Hand-over after the visit to a catalogue maker that supplies schools and university labs.

They want a small full-size humanoid robot that walks on two legs. Students will program it, researchers will test gaits on it, and at open days it will greet and guide visitors. They expect to sell 100 a year.

What they need:

- **Height:** between 1.25 and 1.6 m, so that it can face both seated and standing people.
- **Width:** it passes an 800 mm doorway with its arms down.
- **Mass:** 45 kg at most, because two people lift it over steps and into cars.
- **Arms:** 2 kg held at the end of either arm at full stretch. The left arm grips. The right arm only points, pushes and waves, and must be blunt enough to touch a visitor.
- **Hand:** their catalogue already has a five-finger left hand, which we must accept. It has a 26 mm spigot, 16 mm long, with an M3 thread on each side 8 mm from its shoulder. It runs on 48 V and CAN.
- **Walking:** 5 km/h on level indoor floors.
- **Supply:** 48 V, to suit the labs' chargers. It must run 2 hours at a mean draw of 280 W, and the battery must come out without the body covers being opened.
- **Senses:** it sees, hears and speaks without a network.
- **Stopping:** one stop on the body and one at a distance, category 1 to IEC 60204-1. Drive power is off within 2 s, and the robot must not topple.
- **Hanging:** labs hang robots from a gantry while new code is tried, so it must hang safely at full weight with the power off.
- **Repair:** a lab technician replaces a failed joint drive with hand tools.
- **Surroundings:** dry rooms, 10 to 35 °C.

Processes and suppliers are open.

The designer's answer:

**What the joints must hold**

The parts add up to an estimated 50.0 kg, so I size the legs for 50 kg, not 45.

- Crouching on both feet, knees bent 60°: the knee lies 163 mm off the hip-to-ankle line. 25 × 9.81 × 0.163 = 40 N m a knee. On one leg it is 80 N m.
- Standing on the toe's edge, 150 mm ahead of the ankle: 50 × 9.81 × 0.15 = 74 N m.
- Standing on one leg: the trunk (33 kg) hangs 163 mm and the free leg (8.5 kg) about 300 mm from the hip's roll axis. That makes 53 + 25 = 78 N m.
- Arm level, 2 kg and the 0.5 kg hand 504 mm from the shoulder: 12.4 N m, plus about 6.5 N m for the arm itself.

**Decisions**

1. **Each main joint is a closed module.** Motors built into the links would save some housings, but a technician would then have to set gears and air gaps. Twenty-three modules in seven types each hold output bearing, reducer, frameless motor, driver and both angle sensors. Four M2 screws, or six in the arms, hold each one shut for bench testing. Tie bolts then run through it into the link, and dowels take the torque.

2. **Low gearing in the legs, high in the arms.** A knee at 720°/s turns its motor at 720 × 20 / 6 = 2,400 rpm through 20:1. Through 100:1 it would need 12,000 rpm, and a footfall would meet 25 times the rotor inertia. Legs and waist therefore get two-stage planetary sets of 20:1 or 30:1. The arms are slower, at 210°/s. There a 100:1 strain-wave set gives 24 N m from a 0.5 N m motor in a 72 mm body. At 20:1 the motor would need over 1.2 N m, which is the class of my 85 mm motor.

3. **The knee's motor sits up the thigh.** The bought innards of that module weigh 1.43 kg. At the knee, 308 mm below the hip, they would add 0.136 kg m² to the swinging leg. At 165 mm they add 0.039.
   - A parallelogram with 42 mm cranks carries the torque down. The cranks lean 35° forward, so both ends of the 125° range stay 27° from dead centre.
   - Peak torque there loads the link with 126 / (0.042 × sin 27°) = 6.6 kN. Its eye has 90 mm² of 7075, so 73 MPa before the hole's notch, whose fatigue has still to be worked out.
   - The link runs on needles. The knee runs in two 20 mm PTFE-lined bushes: 7.1 kN / (2 × 20 × 10) = 18 MPa, against 250 allowed.
   - The module gives 45 N m rated and 126 peak.

4. **Two motors share each ankle.** A separate pitch motor would need the whole 74 N m at the foot. Instead, two modules of 40 N m peak sit back to back in the shin and work the heel through rods. Together they pitch it with 80 N m at peak, only 6 above the need, so this must be worked out again with the final mass. Against each other they roll it with 2 × 40 × 34/42 = 65 N m. A steel cross carries both axes. At the 40° end of pitch each rod takes 40 / (0.042 × cos 40°) = 1.2 kN.

5. **Hips: pitch, roll, yaw.** The roll module gives 76 N m rated and 150 peak, so a step on one leg is easy but a long one-legged pose exceeds its rating by 2 N m. That stays open: the weight saving must bring it under 76, or the controller must limit the pose's time. The pitch axes slope 25°, so a raised leg also swings sideways, and roll and yaw must correct it. The pitch module holds a level leg with 8.5 × 9.81 × 0.3 = 25 N m, of 45 rated.

6. **Five axes an arm.** Both arms share their links. The shoulder needs 19 N m of its 24. Arm yaw is tighter: with upper arm and forearm level and the elbow square, hand and load make 2.5 × 9.81 × 0.261 = 6.4 N m, and the forearm about 0.8, of 7.8 rated. The upper arm's spine is 28 × 9 mm. The shoulder's 54 N m peak, across its thin side and less a 3 mm hole, gives 160 MPa in 7075. The 28 × 6.5 mm plate that joins it to the yaw module is weaker: 274 MPa, of about 500 at yield. Its inner corner is sharp and needs a radius and a fatigue sum. The wrist rolls but doesn't bend, which keeps the arm light and limits how the hand can approach an object.

7. **The torso is a bolted box.** A block-milled torso would be mostly chips. Base, two sides and top are 8 mm plates, braced by two 3 mm decks that carry most of the electronics. The pack slides through windows in both sides. Two folding lifting rings stand on the top plate's wings. Each ring takes half the weight, 250 N, 64 mm outside a side plate, which bends the top plate between the sides. Beside its openings two strips of 12 × 8 mm are left, with a section modulus of 256 mm³: 250 × 64 / 256 = 63 MPa.

8. **Frames carry load, covers don't.** Load-bearing nylon shells would flex at every joint. The frames are aluminium, and the covers have walls of about 2 mm.

9. **The head nods on rods.** One servo in the chest turns the neck. Two in the head push rods, together to nod and against each other to tilt. A ball on a post carries the head's weight.

10. **Power, leads and stopping.**
    - A 48 V, 15 Ah pack feeds a fused outlet for each limb: 30 A a leg, 10 A an arm. All joints of a leg can't peak at once, so the controller limits their sum.
    - The pack has 39 cells of 5 Ah, size 21700, 13 in series and 3 abreast. They lie across its case in a grid of nine by five, which takes 195 × 109 mm of 216 × 122 and leaves room for board, fuse and switch. The cells weigh 39 × 70 g = 2.7 kg, the whole pack about 3.4 kg.
    - One chain of power and CAN runs down each limb, through the hollow shafts of waist, hip pitch and arms. The hip pitch drive has a lead of its own. From hip roll to thigh, and across the knee module's cap, the chain lies outside, where it can snag. A torn lead could drop the robot, so both stretches need guards.
    - A body button, a radio stop and a watchdog trip one relay. The controller kneels the robot, and 1.5 s later the relay cuts the drives. Each joint driver senses only its own joint, so if the controller itself fails, a second one on the leg buses must take over and kneel the robot.
    - No joint has a brake, which saves mass. Unpowered, the robot must sit or hang. Limp, it can fold onto someone even from its knees, so the hip pitch, hip roll and knee modules need brakes that close without power.

**Making 100 a year**

- Module bodies: turned aluminium, drilled and tapped from both ends. Round parts make their own pilots.
- Links and frames: milled, mostly 7075, with the screw faces square to few set-ups.
- Covers: PA12 sintered from powder and painted. This needs no moulds and allows bosses inside curved walls.
- Knee pins and sleeves: turned steel. Those that needles or bushes run on are case-hardened and ground.
- Decks: laser-cut sheet. Soles: laser-cut rubber.
- Bought: motors, reducers, bearings, seals, servos, battery, hand, computers, camera, display, microphones, speaker, relay, contactor and brake chopper.

**Putting it together**

1. Build and test the modules.
2. Build the torso on its base plate: waist module, sides, shoulder modules, top with neck, decks, electronics, waist collar.
3. Bolt it to the pelvis frame.
4. Add the hip pitch modules, hip links and roll modules.
5. Build each shin with ankle and foot. Slide its link into the knee crank's fork, press the crank pin, close the thigh's second cheek and fit the knee pin. Hang the leg on its roll module.
6. Fit pelvis covers, head, torso covers and battery, then the arms.
7. Zero the joints in a fixture that holds the lugs at the hips.

For service, the foot's screws lie under a glued sole, which has to be peeled off.

**Check against the brief**

- Height: met, 1.41 m, between 1.25 and 1.6.
- Doorway: met, about 0.72 m from the left thumb to the right elbow with the arms down, of 0.8 m.
- Mass: missed, 50.0 kg estimated against 45. The leg modules and frames are the first places to save. Across the whole robot 5.0 kg must come out, plus what the brakes and the second controller weigh; the strength has to be worked out again.
- 2 kg an arm: met on rated torque at full stretch, with 19 of the shoulder's 24 N m. With the elbow square, arm yaw's 7.2 of 7.8 N m isn't sure until the forearm's weight is known. Heating is to be tested.
- Right arm's blunt end: met in shape, a 68 mm ball. The shoulder alone can swing it at 1.7 m/s, and elbow and waist add to that, so the force of a touch has to be worked out and the controller must limit it.
- Hand: met, by a 26 mm socket with cross screws, and 48 V and CAN from the arm's chain.
- 5 km/h: to be tested. The standing leg turns at about 110°/s, and the hip can do 720.
- 2 hours at 280 W: met on paper with a new pack, to be tested with an aged one. The 13 cells in series make 46.8 V, so a new pack gives 46.8 × 15 / 280 = 2.5 h. At 80% of that it gives 2.01 h, with nothing to spare. 12 Ah would give 2.01 h new and only 1.6 h aged.
- Labs' chargers: not shown. The pack is sold as 48 V and charges to 13 × 4.2 = 54.6 V. The buyer must tell us the chargers' voltage and plug.
- Battery from outside: met, behind four screws in the left flank, with the left arm swung clear.
- Sight, hearing and speech on board: equipment fitted, performance to be tested.
- Stop: power off within 2 s, met. The relay opens at 1.5 s, and a contactor of this kind drops out in under 0.1 s. Not toppling: missed until the brakes and the second controller are in. Kneeling without a fall is to be tested.
- Hanging: met at rest, 63 MPa in the top plate, where 6061 yields at about 240, and 25 kg on each ring, rated at 100. The jolt of a fall into slack straps has to be worked out.
- Drive exchange by hand tools: to be tested. The knee's is the hardest to reach.
- 10 to 35 °C: to be tested. Fans and vents suit dry rooms only.

**Open points**

Not yet in the model that follows:

- Brakes: their torque, and room for them in the hip pitch, hip roll and knee modules.
- The second controller: its supply, its place on the leg buses, and how it takes over.
- Lead guards: at the hip they must follow roll and yaw, at the knee they must leave the plug and the tie bolts within reach.
- The upper arm link: a radius in the inner corner between plate and spine.
- The weight saving.

Release waits for these, for the sums named above as still to do, and for the chargers' voltage and plug.

design.py (build123d, millimetres) builds the pieces and their assembly, and ends with product, the parts list, where each made piece names the folder of its shop programs. Part 1 of 5:

FILE: design.py
"""A 1.41 m humanoid: strain-wave modules in the arms, planetary modules in the legs, aluminium frames under nylon covers."""

import math
from collections import defaultdict
from dataclasses import dataclass, field, replace
from functools import cache

from build123d import *

# +x is the robot's left, and its face looks toward -y.

# ---------------------------------------------------------------- Axes
HEIGHT = 1410
NECK_Z = 1256  # pitch axis, in the middle of the neck's ball
NECK_ROLL_Z = NECK_Z + 16  # inside the head
SHOULDER_X, SHOULDER_Z = 219, 1150
RING_DROP, UPPER_ARM, FOREARM = 114, 243, 171  # shoulder to blue ring, shoulder to elbow, elbow to wrist seam
ARM_POSE = {"right": (6.3, 18), "left": (9, 6)}  # degrees out from the flank, and of yaw
WAIST_Z = 891.5  # output face of the waist module
HIP_X, HIP_Z, HIP_SLOPE = 163, 730, 25
HIP_REACH = 64  # output face of the pitch module to the roll axis
HIP_YAW_Z = 671  # output face of the yaw module
LEG_X = 136
KNEE_MOTOR_Z, KNEE_Y, KNEE_Z = 565, 18, 422
KNEE_CRANK, KNEE_LEAN = 42, 35  # radius of crank and horn, and their lean forward from upright, which keeps both ends of the range 27 degrees from dead centre
CRANK_Z = {"upper": 346, "lower": 250}
ANKLE_Z, ANKLE_CRANK = 74, 42

# ---------------------------------------------------------------- Fits and screws
FIT = 0.03  # off a spigot or a bonded shaft
PRESS = 0.03  # off a hole for a pressed pin
SNUG = 0.01  # interference under the ring of a thin or clamped bearing
BOND = 0.05  # room for retaining compound or glue
PINCH = 0.15  # by which a retainer stands off its housing, so that it clamps a bearing that is sold up to 0.12 narrow
TIGHT = 0.02  # off an aluminium seat that holds a bearing's outer ring; twice that for a drawn cup
LEAD = 0.4  # lead-in chamfer
PITCH = {2: 0.4, 2.5: 0.45, 3: 0.5, 4: 0.7, 5: 0.8, 6: 1, 8: 1.25}
TAP_DRILL = {2: 1.6, 2.5: 2.05, 3: 2.5, 4: 3.3, 5: 4.2, 6: 5, 8: 6.8}
CLEAR = {2: 2.4, 2.5: 2.9, 3: 3.4, 4: 4.5, 5: 5.5, 6: 6.6, 8: 9}
COUNTERBORE = {2.5: 5, 3: 6.5, 4: 8, 5: 10, 6: 11}
CAP_HEAD = {2: (3.8, 2, 1.5), 2.5: (4.5, 2.5, 2), 3: (5.5, 3, 2.5), 4: (7, 4, 3), 5: (8.5, 5, 4), 6: (10, 6, 5)}  # ISO 4762: head, height, key
BUTTON_HEAD = {2.5: (4.7, 1.5, 1.5), 3: (5.7, 1.65, 2), 4: (7.6, 2.2, 2.5), 5: (9.5, 2.75, 3), 6: (10.5, 3.3, 4)}  # ISO 7380
LENGTHS = (4, 5, 6, 8, 10, 12, 14, 16, 18, 20, 22, 25, 30, 35, 40, 45, 50, 55, 60, 65, 70, 75, 80)

# ---------------------------------------------------------------- Joint modules
# Each lies along its own z
MOUNT_Z = 1.5  # the retainer's mounting face
PILOT_DEPTH = 3
TUBE_D, TUBE_WALL, TUBE_WAY = 8, 0.5, 8.6  # encoder tube, whose bore passes an arm lead's plug, and the bore of what turns round it
INPUT_HEX = 11  # across flats: it drives the sun or the wave generator, and is set in retaining compound
ROTOR_BEARING = (15, 21, 4)  # 6702
FRONT_BEARINGS = {50: ((50, 62, 6), 6710, 50), 40: ((40, 50, 6), 6708, 23), 30: ((30, 37, 4), 6706, 8)}  # under a planetary rotor's cup: size, number, grams
CODE_DISC, OUTPUT_MAGNET = (14, 25, 0.3), (8, 12.4, 2.3)  # the rotor's is read by light from under the board; the output's, the only magnet there, from beside it on top
CODE_TRACK, MAGNET_READ = 11, 8.2  # radii of their sensors; the magnet gives 114 mT along that radius and 42 mT across
DISC_ROOM = 2.3  # between the shield's floor and the board
BOARD_T, BOARD_BORE, BOARD_LEDGE, BOARD_PARTS = 1.6, 9.5, 5, 2.8
ARM_MOUTH, LEG_MOUTH = (6.2, 3.6, 4.5), (9, 4.6, 5.5)  # twin sockets for power and CAN, in and out: a mouth's width and depth, and the socket's height
MOUTH_FLOOR, PLUG_GRIP = 1, 1.5
ARM_LEAD, ANKLE_LEAD, LEG_LEAD, LEAD_WIDTH = 1.5, 1.9, 2.3, 6.2  # flat leads of two FEP cores (0.75, 1.5 and 2.5 mm2) and a CAN pair
DOWEL_L, DOWEL_OUT = 12, 3  # the dowels that clock a module, and how far they enter its link
SINK, SHUT_L = 4.5, 8  # countersink and length of the M2 screws that hold a module shut
JOINT_L, JOINT_GRIP = 16, 11.5  # the M2 screws between a strain-wave module's two bodies
CUP_PILOT = 10  # centres a flexspline on its flange
PHASE_ANGLES, PHASE_WAY = (-35, -90, -145), 4.5  # where the motor's three leads reach the board
CAP_WALL, CAP_BORE = 1.2, 12
WASHER_T = 1.5
GROMMET_HOLE = 11  # it passes a leg lead's plug; the grommet is slit


def sin(degrees):
    return math.sin(math.radians(degrees))


def cos(degrees):
    return math.cos(math.radians(degrees))


@dataclass(frozen=True)
class Motor:
    d: float
    stack: float
    length: float
    gap_d: float
    bore: float
    rim: float
    poles: int
    torque: float
    peak: float
    grams: tuple

    @property
    def coil(self):
        return (self.length - self.stack) / 2


@dataclass(frozen=True)
class Module:
    name: str
    d: float
    ties: tuple  # thread, circle, count
    bearing: tuple  # bore, outside, width
    nose: float  # output face to bearing
    seal: tuple  # bore, outside
    out: tuple  # thread, circle, count
    pilot: float
    motor: Motor
    ratio: int
    rating: tuple  # rated and peak N m, degrees a second
    gear_grams: tuple
    board: float
    flange: float  # of the cap
    clock: float  # angle of its dowels
    sunk: float = field(default=0, kw_only=True)  # its tie bolts' heads, where that puts 1.5 diameters of a stock length into the link

    @property
    def rpm(self):
        return self.rating[2] * self.ratio / 6

    @property
    def back(self):
        return self.nose + self.bearing[2]

    @property
    def cable_bore(self):
        return min(self.pilot - 3, CAP_BORE)

    @property
    def spigot(self):
        return self.seal[1] + 4

    @property
    def coil_end(self):
        return self.stack_z + self.motor.stack + self.motor.coil

    @property
    def floor(self):
        return self.bearing_z + ROTOR_BEARING[2] + 1

    @property
    def board_z(self):
        return self.floor + DISC_ROOM

    @property
    def board_screws(self):
        return [(side * (self.board / 2 - 2.8), 0) for side in (1, -1)]

    @property
    def phase_r(self):
        return self.board / 2 - 2.3

    @property
    def phase_spots(self):
        return [(self.phase_r * cos(angle), self.phase_r * sin(angle)) for angle in PHASE_ANGLES]

    @property
    def lead(self):
        return 1.2 if self.board < 50 else 1.8

    @property
    def dowel(self):
        return 3 if self.ties[0] > 3 else 2.5

    @property
    def mouth(self):
        return ARM_MOUTH if self.board < 50 else LEG_MOUTH

    @property
    def mouth_x(self):
        return self.mouth[0] / 2 + 0.6

    @property
    def socket(self):
        return round(2 * self.mouth[0] + 2.6, 1), round(self.mouth[1] + 1.4, 1), self.mouth[2]

    @property
    def socket_y(self):
        return self.board / 2 - (7.5 if self.board < 50 else 6.5)

    @property
    def rear(self):
        return self.cap_z + self.flange


@dataclass(frozen=True)
class Planetary(Module):
    stack_z: float
    stages: tuple  # outsides of the output stage and the input stage
    ring_screws: tuple
    pin: float
    dome: float
    end: float

    @property
    def web(self):
        return self.back + 1.5

    @property
    def ring_d(self):
        return self.motor.d - 2 * self.motor.rim + 1.4

    @property
    def ring_t(self):
        return self.ring_screws[0] - 1

    @property
    def clamp(self):
        """The thread of the screws that draw flange and carrier onto the output bearing."""
        return 4 if self.bearing[0] >= 50 else 3

    @property
    def front_z(self):
        return self.stack_z - 1.5

    @property
    def stage_z(self):
        return self.stack_z - 2.1

    @property
    def hub_z(self):
        return self.stack_z + self.motor.stack - 1.5

    @property
    def bearing_z(self):
        return self.hub_z + 0.5

    @property
    def joint_z(self):
        return self.coil_end + 2

    @property
    def cap_z(self):
        return self.joint_z + 1.5


@dataclass(frozen=True)
class Wave(Module):
    size: int
    spline: tuple  # width, pitch diameter, depth of the cup
    ring_screws: tuple
    cup_screws: tuple
    cup_dowels: tuple  # circle, count, angle
    boss: float
    pin: float

    @property
    def cup_z(self):
        return self.back + WASHER_T

    @property
    def web(self):
        return self.cup_z + self.spline[2]

    @property
    def joint_z(self):
        return self.web + self.spline[0] - 2

    @property
    def spline_end(self):
        return self.web + self.spline[0]

    @property
    def front_z(self):
        return self.spline_end + 1.2

    @property
    def stack_z(self):
        return self.spline_end + 2.6 + self.motor.coil

    @property
    def bearing_z(self):
        return self.coil_end + 0.8

    @property
    def cap_z(self):
        return self.board_z - 1.3

    @property
    def dome(self):
        return self.board + 1 + 2 * CAP_WALL

    @property
    def end(self):
        return self.board_z + BOARD_T + BOARD_PARTS + CAP_WALL


LEG_BOARD, ARM_BOARD = 58, 39
HIP = Planetary("Large", 120, (5, 111, 6), (50, 80, 13), 5, (58, 68), (5, 40, 6), 22, Motor(100, 15, 27, 75, 65, 2.5, 28, 2.4, 6.7, (450, 125)), 20, (45, 126, 720), (270, 260, 6), LEG_BOARD, 1.5, 90, 35, (72, 50), (4, 87.5, 6), 5, 96, 77)
ROLL = Planetary("Long", 100, (4, 92.5, 4), (50, 66, 8), 4, (55, 61), (4, 41, 6), 22, Motor(85, 26, 37, 63, 53, 2.2, 20, 2.7, 7.5, (425, 165)), 30, (76, 150, 500), (195, 195, 9), LEG_BOARD, 1.5, 0, 27, (63, 40), (3, 74, 8), 4, 65, 66)
FLAT = replace(ROLL, name="Flat", motor=Motor(85, 10, 18, 63, 53, 2.2, 20, 1.15, 3.2, (225, 70)), rating=(32, 90, 560), gear_grams=(135, 120, 5), flange=2.3, stack_z=23.5, end=45.5)
ANKLE = Planetary("Small", 82, (3, 76, 4), (40, 52, 7), 4, (44, 49), (4, 31, 6), 18, Motor(70, 10, 20, 51, 40, 2, 20, 0.75, 2.1, (168, 62)), 20, (14, 40, 600), (90, 75, 5), ARM_BOARD, 1.5, 0, 23.5, (51, 30), (3, 59, 4), 3, 46, 47)
WAVE17 = Wave("Wave 17", 72, (3, 66, 4), (35, 60, 10), 4, (42, 50), (4, 27, 6), 16, Motor(60, 10, 19, 43, 33, 1.8, 20, 0.5, 1.4, (120, 48)), 100, (24, 54, 210), (75, 30, 45), ARM_BOARD, 1.5, 90, 17, (6.5, 43.18, 21.4), (3, 54, 6), (4, 19, 6), (17.5, 3, 0), 27.2, 3, sunk=1.5)
WAVE14 = Wave("Wave 14", 62, (3, 56, 4), (25, 41, 8), 4, (30, 36), (3, 19, 4), 12, Motor(50, 8, 16, 35, 26, 1.6, 20, 0.25, 0.7, (63, 26)), 100, (7.8, 28, 210), (45, 18, 27), ARM_BOARD, 1.5, 0, 14, (6, 35.56, 18.5), (3, 44, 4), (4, 17, 4), (17, 2, 66), 24, 2.5)
WAVE11 = Wave("Wave 11", 53, (3, 47, 4), (25, 41, 8), 4, (30, 36), (3, 19, 4), 12, Motor(40, 8, 15.2, 25.5, 17, 1.5, 14, 0.1, 0.28, (44, 16)), 100, (5, 11, 210), (25, 10, 15), ARM_BOARD, 1.5, 90, 11, (5, 27.94, 17.2), (2.5, 35, 4), (2.5, 16, 4), (16.5, 2, 66), 21.5, 2.5)
YAW_RING = (111, 662, 673.6)  # the bright ring under each hip drum: across, from, to
TAB_DROP = 2  # from the output face to the zeroing tabs' screws
NECK_SCREW_Z, NECK_SCREW_TURN = 656, 28  # the thigh covers' top screws

# ---------------------------------------------------------------- Outer shapes
# Rows are (height, x from, x to, y from, y to, fullness): 2 is an ellipse, 5 nearly square; (front, back) if they differ
WALL, ARM_WALL = 2, 1.8
STUD_D, STUD_FLOOR, PILOT_HOLE = 9.4, 3, 2.3  # the covers' screw bosses
# The head's rows run from its back to its face: (-y, x from, x to, z from, z to, fullness)
HEAD = [(-80, -20, 20, 1318, 1356, 2), (-72, -43, 43, 1297, 1376, 2.1), (-52, -67, 67, 1274, 1396, 2.3), (-20, -82, 82, 1261, 1407, 2.4), (18, -86.5, 86.5, 1257, HEIGHT, 2.5), (50, -85, 85, 1260, HEIGHT, 2.6),
        (72, -81, 81, 1266, 1409, 2.75), (80, -77, 77, 1270, 1406, 2.8)]
BEZEL = [(69, -63.5, 63.5, 1271, 1370, 3.2), (81, -75, 75, 1271, 1404, 2.8)]  # the dish round the face
FACE = (-62.5, 62.5, 1272, 1369, 3.2)
CAMERA_Z, CAMERA_SLOT, CAMERA_RIM = 1384, (84, 18), (92, 26)
HEAD_SEAM, NECK_GAP = -46, (72, 46)
BAND = [(882, -103, 103, -71, 72, 5), (886, -108, 108, -75, 76, 5), (900, -113, 113, -80, 81, 5), (945, -127, 127, -93, 92, 5)]
CHEST = [(945, -127, 127, -93, 92, 5), (1013, -138.5, 138.5, -99, 95, 5), (1089, -149, 149, -105, 96, 5), (1104, -153.5, 153.5, -106, 96, 5), (1150, -154, 154, -102, 92, 5), (1182, -154, 154, -87, 80, 5), (1195, -153, 153, -70, 71, 4.6),
         (1203, -136, 136, -50, 64, 3.6), (1212, -104, 104, -29, 58, 2.8), (1220, -72, 72, -13, 52, 2.4), (1224, -46, 46, -6, 46, 2.3)]
BREAST = (1103, -106, 13, 850)  # above the crease the chest leans back: the crease's height and y, the lean, the radius across
NECKLINE = [(1190, -120, 120, -70, 40, 2.8), (1221, -60, 60, -32, 30, 2.3)]  # the raised collar
NECK_HOLE = (91, 7.5)  # across, and its middle's y
FLANK = ((122, 966), (139, 1100))  # floor of the battery recess in the left flank
# The pelvis cover is faceted: (height, half width, y of its side edges, half width of the middle facet, y of that facet)
PELVIS = [(694, 26, 56, 16, 64), (708, 57, 65, 24, 76), (758, 63, 66, 32, 94), (786, 65, 66, 56, 88), (820, 76, 66, 64, 81), (838, 88, 66, 72, 77), (850, 91, 64, 74, 73)]
SHOULDER_DRUM = (84, -63, 39)  # across, y from, y to
SHOULDER_TUBE = [(-111, -36, 36, -36, 36, 2), (-80, -36.5, 36.5, -37, 38, 2.1), (-50, -37.5, 37.5, -38, 39.4, 2.3), (-8, -38, 38, -38, 38, 2.3)]
COLLAR = (78, 154.8, 168)  # the split collar between chest and shoulder
BLUE_RING = (72.6, 67, 6)
UPPER_TUBE = [(-226, -46, 34.8, -35, 36, 4.4), (-212, -41, 35, -30, 33, (5.4, 4.4)), (-202, -34.5, 35, -24.5, 30, (4.8, 4)), (-190, -31.5, 34.8, -24.7, 28, 3.5), (-160, -33.5, 35, -31, 31, 2.4), (-135, -35, 35.3, -35, 35, 2), (-117.8, -35.5, 35.5, -35.5, 35.5, 2)]
ELBOW_DRUM, UPPER_SEAM = (82, -60, 35.5), -6
FOREARM_TUBE = [(-FOREARM, -26, 26, -26, 26, 2), (-150, -27.5, 27.5, -27.5, 27.5, 2), (-122, -29.7, 29.7, -29.7, 29.7, 2), (-80, -31.5, 31.5, -31, 31, 2), (-60, -32, 32, -29.9, 30.5, 2.1), (-47, -32, 32, -24.6, 30, 2.2)]
ELBOW_EAR = (82, 36.5, 56)
FOREARM_NECK = [(-84, 8, 26, -10, 10, 2), (-70, 8, 33, -17, 17, 2.4), (-58, 10, 38.5, -19, 20, 3), (-46, 16, 46, -21.5, 23, 3.2), (-32, 30, 52, -26, 27, 3.2), (-16, 38, 53, -30, 30, 3.2)]
BALL_D, BALL_DROP = 68, 52
HIP_DRUM, DRUM_LUGS = (111, -56), (30, 60, 28)  # across and its face's y; the two lugs on its rim: angle, radius, width
SEAM = (0.6, 0.4)  # width and depth of the covers' seam lines
THIGH = [(372, 108, 164, -46, 36, 2.8), (402, 100, 172, -47, 40, 3.2), (426, 99, 175, -48, 42, 3.2), (458, 99, 177, -50, 45, 3.1), (473, 99, 183, -52, 48, 3), (489, 98, 193, -56, 52, 2.9), (505, 97, 206, -60, 56, 2.8), (520, 91, 217, -65, 61, 2.8),
         (540, 85, 228, -70, 66, 2.8), (565, 84, 233, -73, 69, 2.8), (600, 84, 233, -70, 67, 2.8), (616, 89, 233, -65, 64, 2.7), (631, 103, 233, -59, 59, 2.4), (644, 108, 231, -55, 55, 2.1), (652, 109.5, 219, -53.5, 53.5, 2), (661.5, 109.5, 216.5, -53.5, 53.5, 2)]
THIGH_SCOOP = [(250, 500), (206, 503), (195, 535, 80), (183, 598, 34), (213, 629, 30), (250, 655)]  # the opening round the knee module, in x and z
THIGH_HOLLOW = [(-80, 360), (90, 360), (90, 512), (44, 512), (30, 462, 12), (30, 402, 12), (-80, 402)]  # room for the calf, in y and z
KNEE_PANEL = [(136, 378), (157, 383), (169, 408), (173, 452), (186, 492), (190, 520), (178, 548), (150, 559), (125, 547), (108, 510), (103, 465), (104, 415), (116, 384)]
PANEL_SCREWS = [(165.5, 528), (113, 465), (165.5, 416)]
SHIN = [(122, -22, 22, -18, 18, 2.8), (160, -23, 23, -25, 24, 2.8), (191, -26.5, 26.5, -35, 32, 3), (206, -29.5, 29.5, -45, 40, 3.2), (225, -32, 32, -55, 53, 3.3), (250, -33, 33, -59, 59, (3.2, 3.2)), (300, -35.5, 35.5, -59, 58, (3.1, 2.6)),
        (346, -35.5, 35.5, -59, 58, (3.1, 2.9)), (364, -35.5, 35.5, -56, 54, (3.1, 3)), (378, -33.5, 33.5, -43, 45, 3.2), (388, -29.5, 29.5, -30, 39, 3.6)]
# The foot cover is faceted: (y, half width, height of its side, half width of the top, height of the top)
FOOT_COVER = [(-150, 37, 25, 19, 27), (-128, 38, 31, 19.5, 38), (-58, 41, 34, 23, 70), (-44, 42, 35, 24, 70)]

# ---------------------------------------------------------------- Frames
BASE_Z, PLATE = 885, 8
SIDE_X, SIDE_Y, TOP_Z = 78, 62, 1187  # outer face of the side plates, their half depth, their top
BATTERY, BATTERY_X, BATTERY_Z, BAY_WALL = (216, 88, 122), 118, 1033, 2.4
PACK_PLUG, PACK_BUTTON = (8, 30, 14, 1003), (-30, 1000)  # length, width, height and z of the pack's plug; y and z of its switch
DOCK_X, DOCK_SCREWS = BATTERY[0] - BATTERY_X - SIDE_X + 16, (12, -12)  # from the right side plate to the back of the pack's socket
BAY_SCREWS = [(side * 55, z) for side in (1, -1) for z in (980, 1087)]
DECK_T, DECK_Z = 3, (905, 1168)
DECK_SCREWS = [(side * (SIDE_X - PLATE / 2), z) for side in (1, -1) for z in (925, 1155)]
# Boxed units: (width, height, depth), and where they sit on their plate
COMPUTER, CONTROLLER, SPEAKER, CONTACTOR, CONVERTER, IMU = ((104, 84, 27), (0, 1068)), ((100, 40, 18), (0, 1082)), ((50, 36, 16), (0, 968)), ((40, 34, 26), (0, 940)), ((58, 37, 14), (0, 938)), ((24, 30, 11), (0, 0))
MICROPHONES = ((36, 16, 6), (0, 1371))
SAFETY_RELAY, CHOPPER = ((70, 36, 14), (0, 1082)), ((76, 44, 14), (0, 1002))  # inside the rear deck, behind the battery
POWER_BOARD, POWER_BOARD_Z, SPACER = (120, 70), 990, 5
# The power board's plugs: their place on its edge, seen from behind
POWER_PLUGS = {"main": (60, -13), "right arm": (60, 4), "neck": (60, 19), "converter in": (-60, -20), "converter out": (-60, -6), "left arm": (-60, 8), "coil": (42, -35), "waist": (28, -35), "right leg": (11, -35),
               "left leg": (-7, -35), "leg buses": (-21, -35), "computer": (-31, -35), "right fan": (44, 35), "controller": (30, 35), "stop": (16, 35), "chopper": (-2, 35), "buses": (-24, 35), "left fan": (-44, 35)}
PEGGED_PLUGS = ("right arm", "neck", "converter in", "converter out", "left arm", "stop", "coil", "waist", "computer", "controller")  # Micro-Fit 3.0 headers
FAN, FAN_X, FAN_Z, STOP_Z = 40, 47, 1128, 1140
HOIST_X, HOIST_PIVOT = 138, 14
SERVO, SERVO_AXIS, HORN_D, HORN_T, HORN_CIRCLE = (28, 46, 34), 11, 24, 3.5, 19.5
SERVO_LUGS = [(side * 9, y) for side in (1, -1) for y in (24, -40)]
NECK_BEARING, NECK_BALL, NECK_POST, NECK_PIN = (25, 37, 7), 42, 14, 6
NECK_LEVER, NECK_FLATS, NECK_ROD_Z, HEAD_SERVO_Z = 22, 25, 1222, 1300
NECK_END, NECK_STUD, NECK_NUT = 0.6, 12, 1.5  # size of the neck's rod ends against the ankle's, the length of their studs, and the height of their lock nuts
HEAD_SERVO_X, NECK_CRANK_T, NECK_EAR = SERVO[2] + 0.5, 4, (4.5, 10.3, 16)  # a servo's output face; half the width of the ball's ears, and their y from and to
NECK_GAIN = (1.05, 2.6)  # the least that the two rods make of one servo's torque, in pitch and in roll
SERVO_RATING = (1.5, 4.5, 400)  # rated and stall N m, degrees a second
NECK_FLOOR, HEAD_FLOOR, HEAD_WALL_Y = 1205.7, NECK_ROLL_Z + 7, -35
COLLAR_POCKET = (27, 36, 6.6, 877, 39.5)  # in the waist collar, front and rear: angle, length, height, z, and the radius of its floor
COLLAR_Z, COLLAR_SCREWS = 843, [(u * 36, v * 17) for u in (1, -1) for v in (1, -1)]
PELVIS_Y, PELVIS_WALL = 60, 10
PELVIS_SCREWS = [(68, 837.5), (-68, 837.5)]
ROLL_Y, ARM_YAW_DROP, ELBOW_X, WRIST_DROP = 28, 118, 28, 124  # output faces of the arm's modules
LINK_PLATE, SPINE = 6, 14
ARM_PLATE, SHOULDER_FOOT, ELBOW_COLLAR = 8.5, 10, 77.4  # thickness of the rings that carry the arm's modules; the collar that stiffens the elbow's
WRIST_D, WRIST_BORE, WRIST_FLAT, WRIST_RING_Z = 34, 26, 16, -153
HIP_ROLL_Y, YAW_BOSS, SADDLE = -30, 79, 31
CHEEK_GAP, KNEE_BOSS = 16.5, 21  # half the room between the thigh's cheeks; their radius round the pin
CHEEK_SCREWS = [(45, 613), (-45, 613), (24, 486), (32, 518)]
CHEEK_DOWEL = (28, 502)
KNEE_PIN, LINK_PIN, LINK_W, LINK_EYE, FORK_EAR = 15, 12, 10, 12.5, 7.5
KNEE_BUSH, ANKLE_BUSH = (20, 23, 11.5, 30, 1.5), (10, 12, 7, 18, 1)  # flanged bushes to ISO 3547: bore, outside, length, flange and its thickness
SHIN_CORE, KNEE_EARS, ANKLE_FACE, ANKLE_CUP = 9, 16, 25, 89  # half widths of the shin's web and of its ears
HORN_SUNK = 2.6  # the horn pin's head
SHIN_WAY = (16, -24, 298)  # the cable's way through the web: across, y, z
SHIN_SCREWS = [(-1, -45, 363), (-1, -45, 327), (1, -41, 293), (1, -45, 265), (1, -41, 226)]
FORK, ANKLE_PIN, UPRIGHT_Y = (17.5, 26), ANKLE_BUSH[0], 32
ROD_X, ROD_D, ROD_END, STUD_SEAT = (39, 34), 8, 17, 7  # ball centres at crank and heel; ball centre to lock nut; ball centre to the stud's collar
SOLE_T, FOOT_T = 8, 7
FOOT = [(-37.5, -150, 10), (37.5, -150, 10), (46.5, -10, 200), (46.5, 70, 22), (-46.5, 70, 22), (-46.5, -10, 200)]
FOOT_SCREWS = [(14, -36), (-14, -36), (20, 41), (-20, 41)]
FOOT_DOWELS = [(7, -36), (-7, -36), (12, 41), (-12, 41)]
FINGERS = {"little": (-32, -4), "ring": (-13, -2), "middle": (6, 1.5), "index": (25, 4)}  # place across the palm, and spread
TENDON_R = 6.5
KNUCKLE_Z, PHALANX, THUMB_AT, THUMB = -122, (41, 39), (22, -28, -54), (58, 47)

# ---------------------------------------------------------------- Drawing tools
X, Y, Z = Vector(1, 0, 0), Vector(0, 1, 0), Vector(0, 0, 1)
UP = (Align.CENTER, Align.CENTER, Align.MIN)
ADD, CUT, KEEP = Mode.ADD, Mode.SUBTRACT, Mode.INTERSECT


def facing(at, way, across=None):
    """A place at a point, with its z along way."""
    way = Vector(way).normalized()
    return Location(Plane(Vector(at), x_dir=across or (X - way * way.X if abs(way.X) < 0.99 else Y), z_dir=way))


def circle(diameter, count, start=0):
    return [(diameter / 2 * cos(start + 360 * k / count), diameter / 2 * sin(start + 360 * k / count)) for k in range(count)]


def outline(*corners, bevel=False):
    """A face through corners (u, v); a third number rounds that corner, or bevels it."""
    ends = []
    for before, corner, after in zip((corners[-1], *corners), corners, (*corners[1:], corners[0])):
        p, size = Vector(corner[:2]), corner[2] if len(corner) > 2 else 0
        a, b = (Vector(before[:2]) - p).normalized(), (Vector(after[:2]) - p).normalized()
        half = a.get_angle(b) / 2
        run = size if bevel else size * cos(half) / sin(half)
        ends.append((p + a * run, None if bevel or not size else p + (a + b).normalized() * (size / sin(half) - size), p + b * run))
    edges = []
    for (start, middle, end), following in zip(ends, (*ends[1:], ends[0])):
        if (end - start).length > 1e-6:
            edges.append(Edge.make_three_point_arc(start, middle, end) if middle else Edge.make_line(start, end))
        if (following[0] - end).length > 1e-6:
            edges.append(Edge.make_line(end, following[0]))
    return Face(Wire(edges))


def belt(*wheels):
    """A face whose edge runs anticlockwise round circles (u, v, radius); a negative radius is a hollow, 0 a corner."""
    runs = []
    for (u, v, r), (p, q, s) in zip(wheels, (*wheels[1:], wheels[0])):
        angle = math.atan2(q - v, p - u) - math.acos((r - s) / math.hypot(p - u, q - v))
        runs.append((angle, Vector(u + r * math.cos(angle), v + r * math.sin(angle)), Vector(p + s * math.cos(angle), q + s * math.sin(angle))))
    edges = []
    for (u, v, r), (a, _, start), (b, end, onward) in zip(wheels, (runs[-1], *runs), runs):
        middle = a + ((b - a) % math.tau if r > 0 else -((a - b) % math.tau)) / 2
        if (end - start).length > 1e-6:
            edges.append(Edge.make_three_point_arc(start, (u + r * math.cos(middle), v + r * math.sin(middle)), end))
        edges.append(Edge.make_line(end, onward))
    return Face(Wire(edges))


def hexagon(across):
    return outline(*circle(across / cos(30), 6))


def panel(u0, u1, v0, v1, radius=0):
    return outline((u0, v0, radius), (u1, v0, radius), (u1, v1, radius), (u0, v1, radius))


def disc(diameter, u=0, v=0):
    return Face(Wire.make_circle(diameter / 2, Plane((u, v, 0))))


def slab(sketch, axis, start, end, mode=ADD):
    """Extrudes a sketch along X (drawn in y, z), Y (drawn in x, z) or Z (drawn in x, y)."""
    plane = Plane.YZ if axis == X else Plane.XZ if axis == Y else Plane.XY
    extrude(sketch.moved(Location(axis * start) * Location(plane)), amount=abs(end - start), dir=axis * (end - start), mode=mode)


def turn(*corners, mode=ADD, at=Location(), rounded=False):
    """Revolves a profile of (diameter, z) or (diameter, z, chamfer) about z."""
    profile = outline(*[(c[0] / 2, *c[1:]) for c in corners], bevel=not rounded).moved(at * Location(Plane.XZ))
    revolve(profile, Axis(at.position, Plane(at).z_dir), mode=mode)


def post(at, way, diameter, length, mode=ADD):
    with Locations(facing(at, way)):
        Cylinder(diameter / 2, length, align=UP, mode=mode)


def drill(at, way, diameter, depth):
    post(at, way, diameter, depth, CUT)


def blind(at, way, diameter, depth):
    turn((0, 0), (diameter, 0), (diameter, depth), (0, depth + 0.3 * diameter), mode=CUT, at=facing(at, way))


def tap(at, way, thread, depth):
    """A blind thread, with the drilled room under it."""
    core, deep = TAP_DRILL[thread], depth + 2 * PITCH[thread]
    turn((0, 0), (thread, 0), (thread, depth), (core, depth), (core, deep), (0, deep + 0.3 * core), mode=CUT, at=facing(at, way))


def seat(at, way, diameter, depth):
    """A bore with its lead-in."""
    turn((0, 0), (diameter + 2 * LEAD, 0), (diameter, LEAD), (diameter, depth), (0, depth), mode=CUT, at=facing(at, way))


def holes(spots, z, diameter, depth):
    with Locations(*[(u, v, z) for u, v, *_ in spots]):
        Cylinder(diameter / 2, depth, align=UP, mode=CUT)


def oval(z, x0, x1, y0, y1, fullness):
    """A smooth closed section, between an ellipse and a rectangle."""
    points = []
    for k in range(32):
        c, s = cos(90 + k * 11.25), sin(90 + k * 11.25)
        n = fullness[s > 0] if isinstance(fullness, tuple) else fullness
        r = (abs(c) ** n + abs(s) ** n) ** (-1 / n)
        points.append(((x0 + x1 + (x1 - x0) * r * c) / 2, (y0 + y1 + (y1 - y0) * r * s) / 2, z))
    return Wire([Edge.make_spline(points, periodic=True, parameters=list(range(33)))])


def even(rows, step=11):
    """Rows at even steps, on curves that pass through the given ones and never overshoot them."""
    flat = [(*r[:5], *(r[5] if isinstance(r[5], tuple) else (r[5], r[5]))) for r in rows]
    gaps = [math.hypot(b[0] - a[0], max(abs(v - u) for u, v in zip(a[1:5], b[1:5]))) for a, b in zip(flat, flat[1:])]
    rates = [[(v - u) / h for u, v in zip(a, b)] for a, b, h in zip(flat, flat[1:], gaps)]
    slopes = [rates[0], *([2 * p * q / (p + q) if p * q > 0 else 0 for p, q in zip(a, b)] for a, b in zip(rates, rates[1:])), rates[-1]]
    out, count = [], max(round(sum(gaps) / step), 8)
    for i in range(count + 1):
        s, k = i * sum(gaps) / count, 0
        while k < len(gaps) - 1 and s > gaps[k]:
            s, k = s - gaps[k], k + 1
        t, h = s / gaps[k], gaps[k]
        r = [(1 + 2 * t) * (1 - t) ** 2 * a + t * (1 - t) ** 2 * h * p + t * t * (3 - 2 * t) * b + t * t * (t - 1) * h * q for a, b, p, q in zip(flat[k], flat[k + 1], slopes[k], slopes[k + 1])]
        out.append((*r[:5], (r[5], r[6])))
    return out


def skin(rows, wall=0, shut=(False, False), at=Plane.XY):
    """A smooth solid through rows; with a wall, the room inside it, which runs past an end that isn't shut."""
    rows = even(rows)
    if wall:
        near = [(rows[max(k - 1, 0)], rows[min(k + 1, len(rows) - 1)]) for k in range(len(rows))]
        rows = [(r[0], *(r[i] + wall * math.hypot(1, (b[i] - a[i]) / (b[0] - a[0])) * (1 if i % 2 else -1) for i in range(1, 5)), r[5]) for r, (a, b) in zip(rows, near)]
        rows = [r if 0 < k < len(rows) - 1 or shut[k > 0] else (r[0] + (0.5 if k else -0.5), *r[1:]) for k, r in enumerate(rows)]
    solid = Solid.make_loft([at * oval(*r) for r in rows])
    for shut_end, z, keep in ((shut[0], rows[0][0] + wall, Keep.TOP), (shut[1], rows[-1][0] - wall, Keep.BOTTOM)):
        solid = solid.split(at.offset(z), keep) if shut_end else solid
    return solid


def faceted(sections):
    return Solid.make_loft([Wire.make_polygon(corners) for corners in sections], ruled=True)


def rod(at, way, diameter, length):
    return Solid.make_cylinder(diameter / 2, length, Plane(facing(at, way)))


def hollow(outer, room, studs=(), lugs=(), reach=110):
    """A cover's wall with its bosses. A stud stands on a frame, for an M3 screw; a lug crosses the seam, for a tapping screw."""
    bosses = [rod(at, way, STUD_D, reach) for at, way, *_ in studs] + [rod(Vector(at) - way * reach, way, STUD_D - 1, 2 * reach) for at, way in lugs]
    add(outer)
    add(room.cut(*bosses) if bosses else room, mode=CUT)
    for at, way, *floor in studs:
        floor = floor[0] if floor else STUD_FLOOR
        turn((0, -1), (CLEAR[3], -1), (CLEAR[3], floor), (COUNTERBORE[3], floor), (COUNTERBORE[3], reach), (0, reach), mode=CUT, at=facing(at, way))
    for at, way in lugs:
        turn((0, -9), (PILOT_HOLE, -9), (PILOT_HOLE, 0), (CLEAR[3], 0), (CLEAR[3], STUD_FLOOR), (6, STUD_FLOOR), (6, reach), (0, reach), mode=CUT, at=facing(at, way))


def half(whole, at, way):
    """The part of a shell that lies beyond its seam."""
    with BuildPart() as part:
        add(whole)
        split(bisect_by=Plane(at, z_dir=way))
    return part.part


def mirrored(make, *sizes):
    with BuildPart() as part:
        add(make(*sizes))
        mirror(about=Plane.YZ, mode=Mode.REPLACE)
    return part.part


# ---------------------------------------------------------------- Joint modules: made pieces
def tie_spots(m):
    return circle(m.ties[1], m.ties[2], 45 if m.ties[2] == 4 else 0)


def dowel_spots(m):
    return circle(m.ties[1], 2, m.clock)


def shut_spots(m):
    """The screws, two from each end, that hold a module shut."""
    return circle(m.ties[1], 2, m.clock + 60)


def joint_spots(m, dowels=False):
    """The screws, or the dowels, that join the two bodies of a strain-wave module."""
    return circle(m.ties[1], 2, m.clock + (90 if dowels else 158))


def head_notches(m, start, end):
    for k in range(m.ties[2] if m.sunk else 0):
        slab(Rot(0, 0, 45 + 90 * k) * panel(m.ties[1] / 2 - 3.1, m.d, -3.1, 3.1, 3.1), Z, start, end, CUT)


def shut_holes(m, z, way, depth):
    for spot in shut_spots(m):
        turn((0, 0), (SINK, 0), (CLEAR[2], (SINK - CLEAR[2]) / 2), (CLEAR[2], depth), (0, depth), mode=CUT, at=facing((*spot, z), way))


def body_end(m, z, way):
    """The front or the rear of a module's body, with its holes for two dowels and two closing screws."""
    under = z - MOUNT_Z if way == Z else m.rear - z
    for spot in dowel_spots(m):
        blind((*spot, z), way, m.dowel - SNUG, DOWEL_L - DOWEL_OUT - under + 0.6)
    for spot in shut_spots(m):
        tap((*spot, z), way, 2, round(SHUT_L - under + 0.8, 1))


def out_spots(m):
    return circle(m.out[1], m.out[2])


def pin_spots(m):
    """The pins that stand out of the output face and clock the link."""
    return circle(m.out[1], 3, 30) if isinstance(m, Planetary) else circle(m.out[1], 1, 30 if m.out[2] == 6 else 60)


def carrier_spots(m):
    return circle(m.out[1], 3, 90)


def ring_spots(m, dowels=False):
    _, across, count = m.ring_screws
    start = 15 if m.ties[2] == 6 else 0
    return circle(across, 2, start + 180 / count) if dowels else circle(across, count, start)


def cup_spots(m):
    return circle(m.cup_screws[1], m.cup_screws[2], 30 if m.cup_screws[2] == 6 else 35)


def make_retainer(m):
    """Clamps the output bearing's outer ring, holds the seal and centres the module in its link."""
    outer, spigot = m.bearing[1] + FIT, m.spigot - FIT
    with BuildPart() as part:
        turn((m.seal[1], 0.3, 0.3), (spigot, 0.3, 0.3), (spigot, MOUNT_Z), (m.d, MOUNT_Z, LEAD), (m.d, m.nose + 1, 0.2), (outer, m.nose + 1, 0.2), (outer, m.nose), (m.seal[1], m.nose))
        holes(tie_spots(m), 0, CLEAR[m.ties[0]], m.nose + 1)
        holes(dowel_spots(m), 0, m.dowel + 0.05, m.nose + 1)
        shut_holes(m, MOUNT_Z, Z, m.nose)
        head_notches(m, MOUNT_Z, MOUNT_Z + m.sunk)
    return part.part


def make_yaw_ring():
    """The hip yaw module's retainer, which shows as a bright ring and sinks the tie bolts' heads."""
    m, d, top, foot = FLAT, YAW_RING[0], HIP_YAW_Z - YAW_RING[2], HIP_YAW_Z - YAW_RING[1]
    outer, well = m.bearing[1] + FIT, YAW_BOSS + 3
    with BuildPart() as part:
        turn((m.seal[1], 0.6, 0.3), (well, 0.6), (well, top, LEAD), (d, top, 0.8), (d, foot, 0.6), (m.d + 0.4, foot, LEAD), (m.d + 0.4, m.nose + 1), (outer, m.nose + 1, 0.2), (outer, m.nose), (m.seal[1], m.nose))
        holes(tie_spots(m), top, CLEAR[m.ties[0]], m.nose + 1 - top)
        holes(tie_spots(m), top, COUNTERBORE[m.ties[0]], MOUNT_Z - top)
        shut_holes(m, top, Z, m.nose + 1 - top)
        for side in (1, -1):  # for the zeroing tabs
            tap((0, side * d / 2, TAB_DROP), -Y * side, 4, 8.5)
    return part.part


def make_zero_tab():
    """A lug on the yaw ring, by which a fixture holds the leg while its joints are zeroed."""
    with BuildPart() as part:
        slab(panel(-13, 4.4, -6, 6, 2), Z, 0, 3)
        holes([(0, 0)], 0, CLEAR[4], 3)
    return part.part


def make_housing(m, style="plain"):
    """A planetary module's body: output bearing in front, ring gear on the web, stator behind."""
    outer, stator, front = m.bearing[1] - SNUG, m.motor.d + BOND, m.nose + 1 + PINCH
    lip = m.bearing[1] - (3.5 if outer < 60 else 5)
    with BuildPart() as part:
        turn((outer, front, LEAD), (m.d, front, 0.2), (m.d, m.joint_z, 0.2), (stator, m.joint_z, LEAD), (stator, m.stack_z), (m.ring_d, m.stack_z, 0.3), (m.ring_d, m.web), (lip, m.web), (lip, m.back), (outer, m.back))
        holes(tie_spots(m), 0, CLEAR[m.ties[0]], m.joint_z)
        holes(ring_spots(m), front, m.ring_screws[0], m.web - front)
        holes(ring_spots(m, dowels=True), front, m.dowel - SNUG, m.web - front)
        body_end(m, front, Z)
        body_end(m, m.joint_z, -Z)
        if m is HIP:  # lightening holes in the wall
            holes([spot for k, spot in enumerate(circle(110, 36)) if k % 3 and not (style == "pocketed" and 1 < k % 6 < 5 and k // 6 % 3 != 1)], front, 6.5, m.joint_z - front)
        if style == "ribbed":  # cooling grooves
            for z in range(24, 54, 4):
                turn((m.d - 1.2, z), (m.d + 1, z), (m.d + 1, z + 2), (m.d - 1.2, z + 2), mode=CUT)
        if style == "pocketed":  # lightening pockets between the tie bolts
            for angle in (30, 150, 210, 330):
                extrude(panel(-10, 10, -11, 11, 4.2).moved(facing((cos(angle) * (m.d / 2 - 3), sin(angle) * (m.d / 2 - 3), 29), (cos(angle), sin(angle), 0), Z)), amount=4, dir=(cos(angle), sin(angle), 0), mode=CUT)
        if m is FLAT:  # for the thigh covers
            for spot in neck_screw_spots():
                tap(*spot, 3, 4.5)
    return part.part


def neck_screw_spots():
    ways = [Vector(side * cos(NECK_SCREW_TURN), across * sin(NECK_SCREW_TURN), 0) for side in (1, -1) for across in (1, -1)]
    return [(way * (FLAT.d / 2) + Z * (HIP_YAW_Z - NECK_SCREW_Z), -way) for way in ways]


def make_flange(m):
    """The output: piloted and tapped in front, with the encoder tube bonded in its bore. Behind, it centres and pins a flexspline."""
    bore, end, way, planetary = m.bearing[0] + SNUG, m.back - 0.2, TUBE_D + BOND, isinstance(m, Planetary)
    behind = [(way, end, 0.3)] if planetary else [(CUP_PILOT - 0.02, end), (CUP_PILOT - 0.02, m.cup_z + 2.7, 0.3), (way, m.cup_z + 2.7, 0.2)]
    with BuildPart() as part:
        turn((m.pilot, 0, LEAD), (m.seal[0], 0, 0.3), (m.seal[0], m.nose), (bore, m.nose), (bore, end, LEAD), *behind, (way, PILOT_DEPTH), (m.pilot, PILOT_DEPTH))
        holes(out_spots(m), 0, m.out[0], end)
        if planetary:
            holes(pin_spots(m), 0, m.pin + FIT, end)
            holes(carrier_spots(m), 0, CLEAR[m.clamp], end)
            holes(carrier_spots(m), 0, CAP_HEAD[m.clamp][0] + 0.5, m.back - 8)
        else:
            for spot in pin_spots(m):
                blind(spot, Z, m.pin - SNUG, 4.6)
            for spot in circle(*m.cup_dowels):
                blind((*spot, end), -Z, m.pin - SNUG, 4)
            for spot in cup_spots(m):
                tap((*spot, end), -Z, m.cup_screws[0], cup_screw_length(m) - 3.9)
    return part.part


def cup_screw_length(m):
    return 12 if m.cup_screws[0] > 3 else 10


def make_shield(m):
    """A planetary module's end shield, dished into the windings: rotor bearing in front, driver board behind."""
    step, dish, front = m.motor.d + BOND - FIT, m.motor.gap_d + 0.5, m.stack_z + m.motor.stack + 1.3
    pocket, ledge, boss, outer = m.board + 1, m.board - 2 * BOARD_LEDGE, m.dome - 2 * CAP_WALL - FIT, ROTOR_BEARING[1] + FIT
    with BuildPart() as part:
        turn((outer, m.bearing_z, 0.3), (outer + 6, m.bearing_z, 0.3), (outer + 6, front), (dish, front, LEAD), (dish, m.coil_end + 0.7), (step, m.coil_end + 0.7, 0.3), (step, m.joint_z), (m.d, m.joint_z, 0.2), (m.d, m.cap_z, 0.2),
             (boss, m.cap_z), (boss, m.cap_z + 1, 0.3), (pocket, m.cap_z + 1, 0.3), (pocket, m.board_z), (ledge, m.board_z), (ledge, m.floor), (outer - 2, m.floor), (outer - 2, m.floor - 1), (outer, m.floor - 1))
        holes(tie_spots(m), 0, CLEAR[m.ties[0]], m.cap_z)
        holes(dowel_spots(m), 0, m.dowel + 0.05, m.cap_z)
        holes(shut_spots(m), 0, CLEAR[2], m.cap_z)
        holes(m.board_screws, front, 2, m.board_z - front)
        for angle in PHASE_ANGLES:
            slab(Rot(0, 0, angle) * panel(m.phase_r - PHASE_WAY / 2, dish / 2 + 3, -PHASE_WAY / 2, PHASE_WAY / 2, PHASE_WAY / 2), Z, front, m.cap_z + 1, CUT)
    return part.part


def disc_seat(m):
    """A rotor's rear journal, ending in the seat for its code disc."""
    journal, seat_d = ROTOR_BEARING[0] + SNUG, CODE_DISC[0]
    return (17, m.bearing_z), (journal, m.bearing_z), (journal, m.floor + 0.2, 0.2), (seat_d, m.floor + 0.2), (seat_d, m.floor + 0.7), (13, m.floor + 0.7), (13, m.floor)


def make_hub(m):
    """A planetary module's rotor hub: a cup round the input stage, with the front bearing in its mouth and a hexagon for the sun in its stub."""
    (_, cup, width), seat_d, front = FRONT_BEARINGS[m.stages[1]][0], m.motor.bore - FIT, m.front_z
    with BuildPart() as part:
        turn((cup + FIT, front, 0.3), (seat_d + 3, front), (seat_d + 3, front + 1), (seat_d, front + 1), (seat_d, m.hub_z, LEAD), (17, m.hub_z), *disc_seat(m),
             (INPUT_HEX, m.floor), (INPUT_HEX, m.hub_z - 2.3, 0.3), (cup - 1, m.hub_z - 2.3), (cup - 1, front + width), (cup + FIT, front + width))
        slab(hexagon(INPUT_HEX + BOND), Z, m.hub_z - 2.3, m.floor, CUT)
        holes(circle((cup + 21) / 2, 6), m.hub_z - 2.3, round((cup - 29) / 2), 2.3)
    return part.part


def make_gear_housing(m):
    """A strain-wave module's front body: output bearing in front, circular spline behind."""
    outer, lip, front, room = m.bearing[1] - SNUG, m.bearing[1] - 5, m.nose + 1 + PINCH, round(m.spline[1]) + 2
    relief = [(room, m.web - 10), (lip, m.web - 10), (lip, m.back)] if lip > room else [(room, m.back)]
    with BuildPart() as part:
        turn((outer, front, LEAD), (m.d, front, 0.2), (m.d, m.joint_z, 0.2), (m.motor.d + FIT, m.joint_z, 0.3), (m.motor.d + FIT, m.web), (room, m.web, 0.3), *relief, (outer, m.back))
        holes(tie_spots(m), 0, CLEAR[m.ties[0]], m.joint_z)
        for spot in ring_spots(m):
            tap((*spot, m.web), -Z, m.ring_screws[0], 7)
        for spot in ring_spots(m, dowels=True):
            blind((*spot, m.web), -Z, m.dowel - SNUG, 4.6)
        body_end(m, front, Z)
        for spot in joint_spots(m, dowels=True):
            blind((*spot, m.joint_z), -Z, m.dowel - SNUG, DOWEL_L / 2 + 0.6)
        for spot in joint_spots(m):
            tap((*spot, m.joint_z), -Z, 2, JOINT_L - JOINT_GRIP + 0.8)
    return part.part


def make_motor_housing(m):
    """A strain-wave module's rear body: it centres on the circular spline and holds stator, rotor bearing and board."""
    stator, room, shoulder = m.motor.d + BOND, m.motor.d - 2 * m.motor.rim + 1.4, m.stack_z + m.motor.stack
    boss, ledge, outer = m.dome - 2 * CAP_WALL - FIT, m.board - 2 * BOARD_LEDGE, ROTOR_BEARING[1] + FIT
    with BuildPart() as part:
        turn((stator, m.joint_z, 0.3), (m.d, m.joint_z, 0.2), (m.d, m.cap_z, 0.2), (boss, m.cap_z), (boss, m.board_z, 0.3), (ledge, m.board_z), (ledge, m.floor), (outer - 2, m.floor), (outer - 2, m.floor - 1), (outer, m.floor - 1),
             (outer, m.bearing_z, 0.3), (room, m.bearing_z), (room, shoulder), (stator, shoulder))
        holes(tie_spots(m), 0, CLEAR[m.ties[0]], m.cap_z)
        holes(joint_spots(m), 0, CLEAR[2], m.cap_z)
        holes(joint_spots(m), m.joint_z + JOINT_GRIP, 4.2, m.cap_z)
        for spot in joint_spots(m, dowels=True):
            blind((*spot, m.joint_z), Z, m.dowel + 0.05, DOWEL_L / 2 + 0.6)
        body_end(m, m.cap_z, -Z)
        holes(m.board_screws, m.bearing_z, 2, m.board_z - m.bearing_z)
        holes(m.phase_spots, m.bearing_z, 3.4, m.board_z - m.bearing_z)
    return part.part


def make_shaft(m):
    """A strain-wave module's hollow rotor shaft, with a journal each side of the magnets and a hexagon for the wave generator."""
    seat_d, lip, journal = m.motor.bore - FIT, m.stack_z + m.motor.stack + 0.5, ROTOR_BEARING[0] + SNUG
    front, shoulder, collar = m.web + 1, m.spline_end + 0.7, m.front_z + ROTOR_BEARING[2]
    step = [(17, collar), (17, collar + 0.4), (seat_d, collar + 0.4, 0.2)] if seat_d > 17 else [(seat_d, collar)]
    with BuildPart() as part:
        turn((TUBE_WAY, front), (12.5, front, 0.7), (12.5, shoulder), (journal, shoulder, 0.3), (journal, collar), *step, (seat_d, lip), (seat_d + 3, lip),
             (seat_d + 3, lip + 1.2), (17, lip + 1.2), *disc_seat(m), (TUBE_WAY, m.floor))
        slab(disc(14) - hexagon(INPUT_HEX), Z, front, shoulder, CUT)
    return part.part

def make_bearing_plate(m):
    """Closes a strain-wave module's motor in front and holds the rotor's front bearing; its notches clear the circular spline's screws."""
    d, outer, face, end, notch = m.motor.d + BOND - FIT, ROTOR_BEARING[1] + FIT, m.spline_end + 0.4, m.front_z + ROTOR_BEARING[2], BUTTON_HEAD[m.ring_screws[0]][0] / 2 + 0.5
    with BuildPart() as part:
        turn((outer - 2, face), (d, face, 0.3), (d, face + 1.9, 0.3), (outer + 4, face + 1.9), (outer + 4, end, 0.3), (outer, end, 0.3), (outer, m.front_z), (outer - 2, m.front_z))
        for k in range(m.ring_screws[2]):
            slab(Rot(0, 0, 360 * k / m.ring_screws[2]) * panel(m.ring_screws[1] / 2 - notch, d, -notch, notch, notch), Z, face, end, CUT)
    return part.part


def make_cup_washer(m):
    """Between output flange and flexspline; it clamps the output bearing's inner ring."""
    with BuildPart() as part:
        slab(disc(m.bearing[0] + 3), Z, 0, WASHER_T)
        holes([(0, 0)], 0, CUP_PILOT + 0.2, WASHER_T)
        holes(circle(*m.cup_dowels), 0, m.pin + 0.2, WASHER_T)
        holes(cup_spots(m), 0, CLEAR[m.cup_screws[0]], WASHER_T)
    return part.part


def cap_window(m):
    u, v = m.socket[0] / 2 + 1, m.socket[1] / 2 + 0.7
    return panel(-u, u, -v, v, 2.2)


def make_cap(m):
    bore, top = m.dome - 2 * CAP_WALL, m.end - CAP_WALL
    with BuildPart() as part:
        turn((bore, m.cap_z, 0.2), (m.d, m.cap_z, 0.2), (m.d, m.rear, 0.3), (m.dome - FIT, m.rear), (m.dome - FIT, m.end, 0.5), (CAP_BORE, m.end, 0.3), (CAP_BORE, top, 0.3), (bore, top))
        holes(tie_spots(m), 0, CLEAR[m.ties[0]], m.rear)
        holes(dowel_spots(m), 0, m.dowel + 0.05, m.rear)
        shut_holes(m, m.rear, -Z, m.flange)
        head_notches(m, m.rear - m.sunk, m.rear)
        slab(Pos(0, m.socket_y) * cap_window(m), Z, top, m.end, CUT)
    return part.part


def tube_length(m):
    return round(m.board_z + BOARD_T + OUTPUT_MAGNET[2] - PILOT_DEPTH, 1)


def make_tube(m):
    """Lines the cable bore and carries the output encoder's magnet to the driver."""
    with BuildPart() as part:
        slab(disc(TUBE_D), Z, 0, tube_length(m))
        drill((0, 0, 0), Z, TUBE_D - 2 * TUBE_WALL, tube_length(m))
    return part.part


def make_driver(m):
    """The bare driver board: three-phase bridge, controller, CAN and two angle sensors."""
    with BuildPart() as part:
        slab(disc(m.board), Z, 0, BOARD_T)
        holes([(0, 0)], 0, BOARD_BORE, BOARD_T)
        holes(m.board_screws, 0, 2.2, BOARD_T)
        holes(m.phase_spots, 0, m.lead + 0.1, BOARD_T)
    return part.part


# ---------------------------------------------------------------- Joint modules: bought pieces
def make_ring(bore, outside, width):
    with BuildPart() as part:
        turn((bore, 0), (outside, 0), (outside, width), (bore, width))
    return part.part


def make_bearing_ring(size, inner):
    """One ring of a rolling bearing; the row of balls or crossed rollers is a ridge on the inner ring."""
    bore, outside, width = size
    middle, ridge, mid, edge = (bore + outside) / 2, min((outside - bore) / 9, width / 3.5), width / 2, min(width / 20, 0.5)
    with BuildPart() as part:
        if inner:
            turn((bore, 0, edge), (middle - 0.5, 0), (middle - 0.5, mid - ridge), (middle, mid - ridge), (middle + 2 * ridge, mid), (middle, mid + ridge), (middle - 0.5, mid + ridge), (middle - 0.5, width), (bore, width, edge))
        else:
            turn((middle + 0.2, 0), (outside, 0, edge), (outside, width, edge), (middle + 0.2, width), (middle + 0.2, mid + ridge), (middle + 0.2 + 2 * ridge, mid), (middle + 0.2, mid - ridge))
    return part.part


def make_standard_ring(size, inner):
    """One ring of a deep-groove ball bearing to ISO 15."""
    bore, outside, width = size
    race = bore + 0.32 * (outside - bore)
    with BuildPart() as part:
        turn(*([(bore, 0), (race, 0), (race, width), (bore, width)] if inner else [(race + 0.5, 0), (outside, 0, 0.3), (outside, width, 0.3), (race + 0.5, width)]))
    return part.part


def make_seal(m):
    """As moulded: its rim is squeezed in the retainer, and its lip presses on the flange."""
    bore, outside = m.seal[0], m.seal[1] + 0.2
    with BuildPart() as part:
        turn((outside, 0.8), (outside, 3.6), (outside - 1.6, 3.6), (outside - 1.6, 1.6), (bore + 2, 1.6), (bore + 1, 3.2), (bore - 0.4, 3), (bore + 1, 0.8))
    return part.part


def make_stator(m):
    """Laminations with their potted end windings."""
    o, inner, outer = m.motor, m.motor.gap_d + 2.6, m.motor.d - 2 * m.motor.rim
    with BuildPart() as part:
        turn((o.gap_d, 0), (inner, 0), (inner, -o.coil, 1.2), (outer, -o.coil, 1.2), (outer, 0), (o.d, 0, 0.2), (o.d, o.stack, 0.2), (outer, o.stack), (outer, o.stack + o.coil, 1.2), (inner, o.stack + o.coil, 1.2), (inner, o.stack), (o.gap_d, o.stack))
    return part.part


def make_rotor(m):
    o = m.motor
    with BuildPart() as part:
        turn((o.bore, -0.5, 0.2), (o.gap_d - 1.2, -0.5), (o.gap_d - 1.2, o.stack + 0.5), (o.bore, o.stack + 0.5, 0.2))
        with PolarLocations(o.gap_d / 2 - 0.6, o.poles):  # between the magnets
            Box(3, 0.5, 3 * o.stack, mode=CUT)
    return part.part


def make_ring_gear(m):
    """Both stages' ring gears in one, with their flange; the input stage's is ground outside for the rotor's front bearing."""
    big, small = m.stages
    with BuildPart() as part:
        turn((big - 6, m.web), (m.ring_d - FIT, m.web, 0.3), (m.ring_d - FIT, m.web + m.ring_t), (big, m.web + m.ring_t), (big, m.stage_z, 0.5), (small + 2.5, m.stage_z), (small + 2.5, m.front_z), (small, m.front_z),
             (small, m.hub_z - 3, 0.3), (small - 4, m.hub_z - 3), (small - 4, m.stage_z - 1), (big - 6, m.stage_z - 1))
        holes(ring_spots(m), 0, CLEAR[m.ring_screws[0]], m.stage_z)
        holes(ring_spots(m, dowels=True), 0, m.dowel + FIT, m.stage_z)
    return part.part


def make_carrier(m):
    """The output carrier with its drive pins, and the planets of both stages."""
    big, small, sun, top = m.stages[0] - 6.4, m.stages[1] - 4.4, 12.4, m.stage_z - 1.3
    with BuildPart() as part:
        turn((TUBE_WAY, m.back), (m.bearing[0] + 4, m.back), (m.bearing[0] + 4, m.web - 0.1), (sun + 0.4, m.web - 0.1), (sun + 0.4, top), (small, top), (small, top + 1.2), (TUBE_WAY, top + 1.2))
        for spot in circle((big + sun) / 2, 3, 30):
            post((*spot, m.web - 0.1), Z, (big - sun) / 2, top - m.web)
        for spot in circle((small + sun) / 2, 3, 30):
            post((*spot, top + 1.2), Z, (small - sun) / 2 - 0.2, m.hub_z - 4.4 - top)
        for spot in carrier_spots(m):
            post((*spot, m.web - 0.1), Z, m.clamp + 4, top - m.web)
        for spot in pin_spots(m):
            turn((0, -3), (m.pin, -3, 0.4), (m.pin, m.back), (0, m.back), at=Pos(*spot))
        holes(carrier_spots(m), m.back, m.clamp, 7.2)
    return part.part
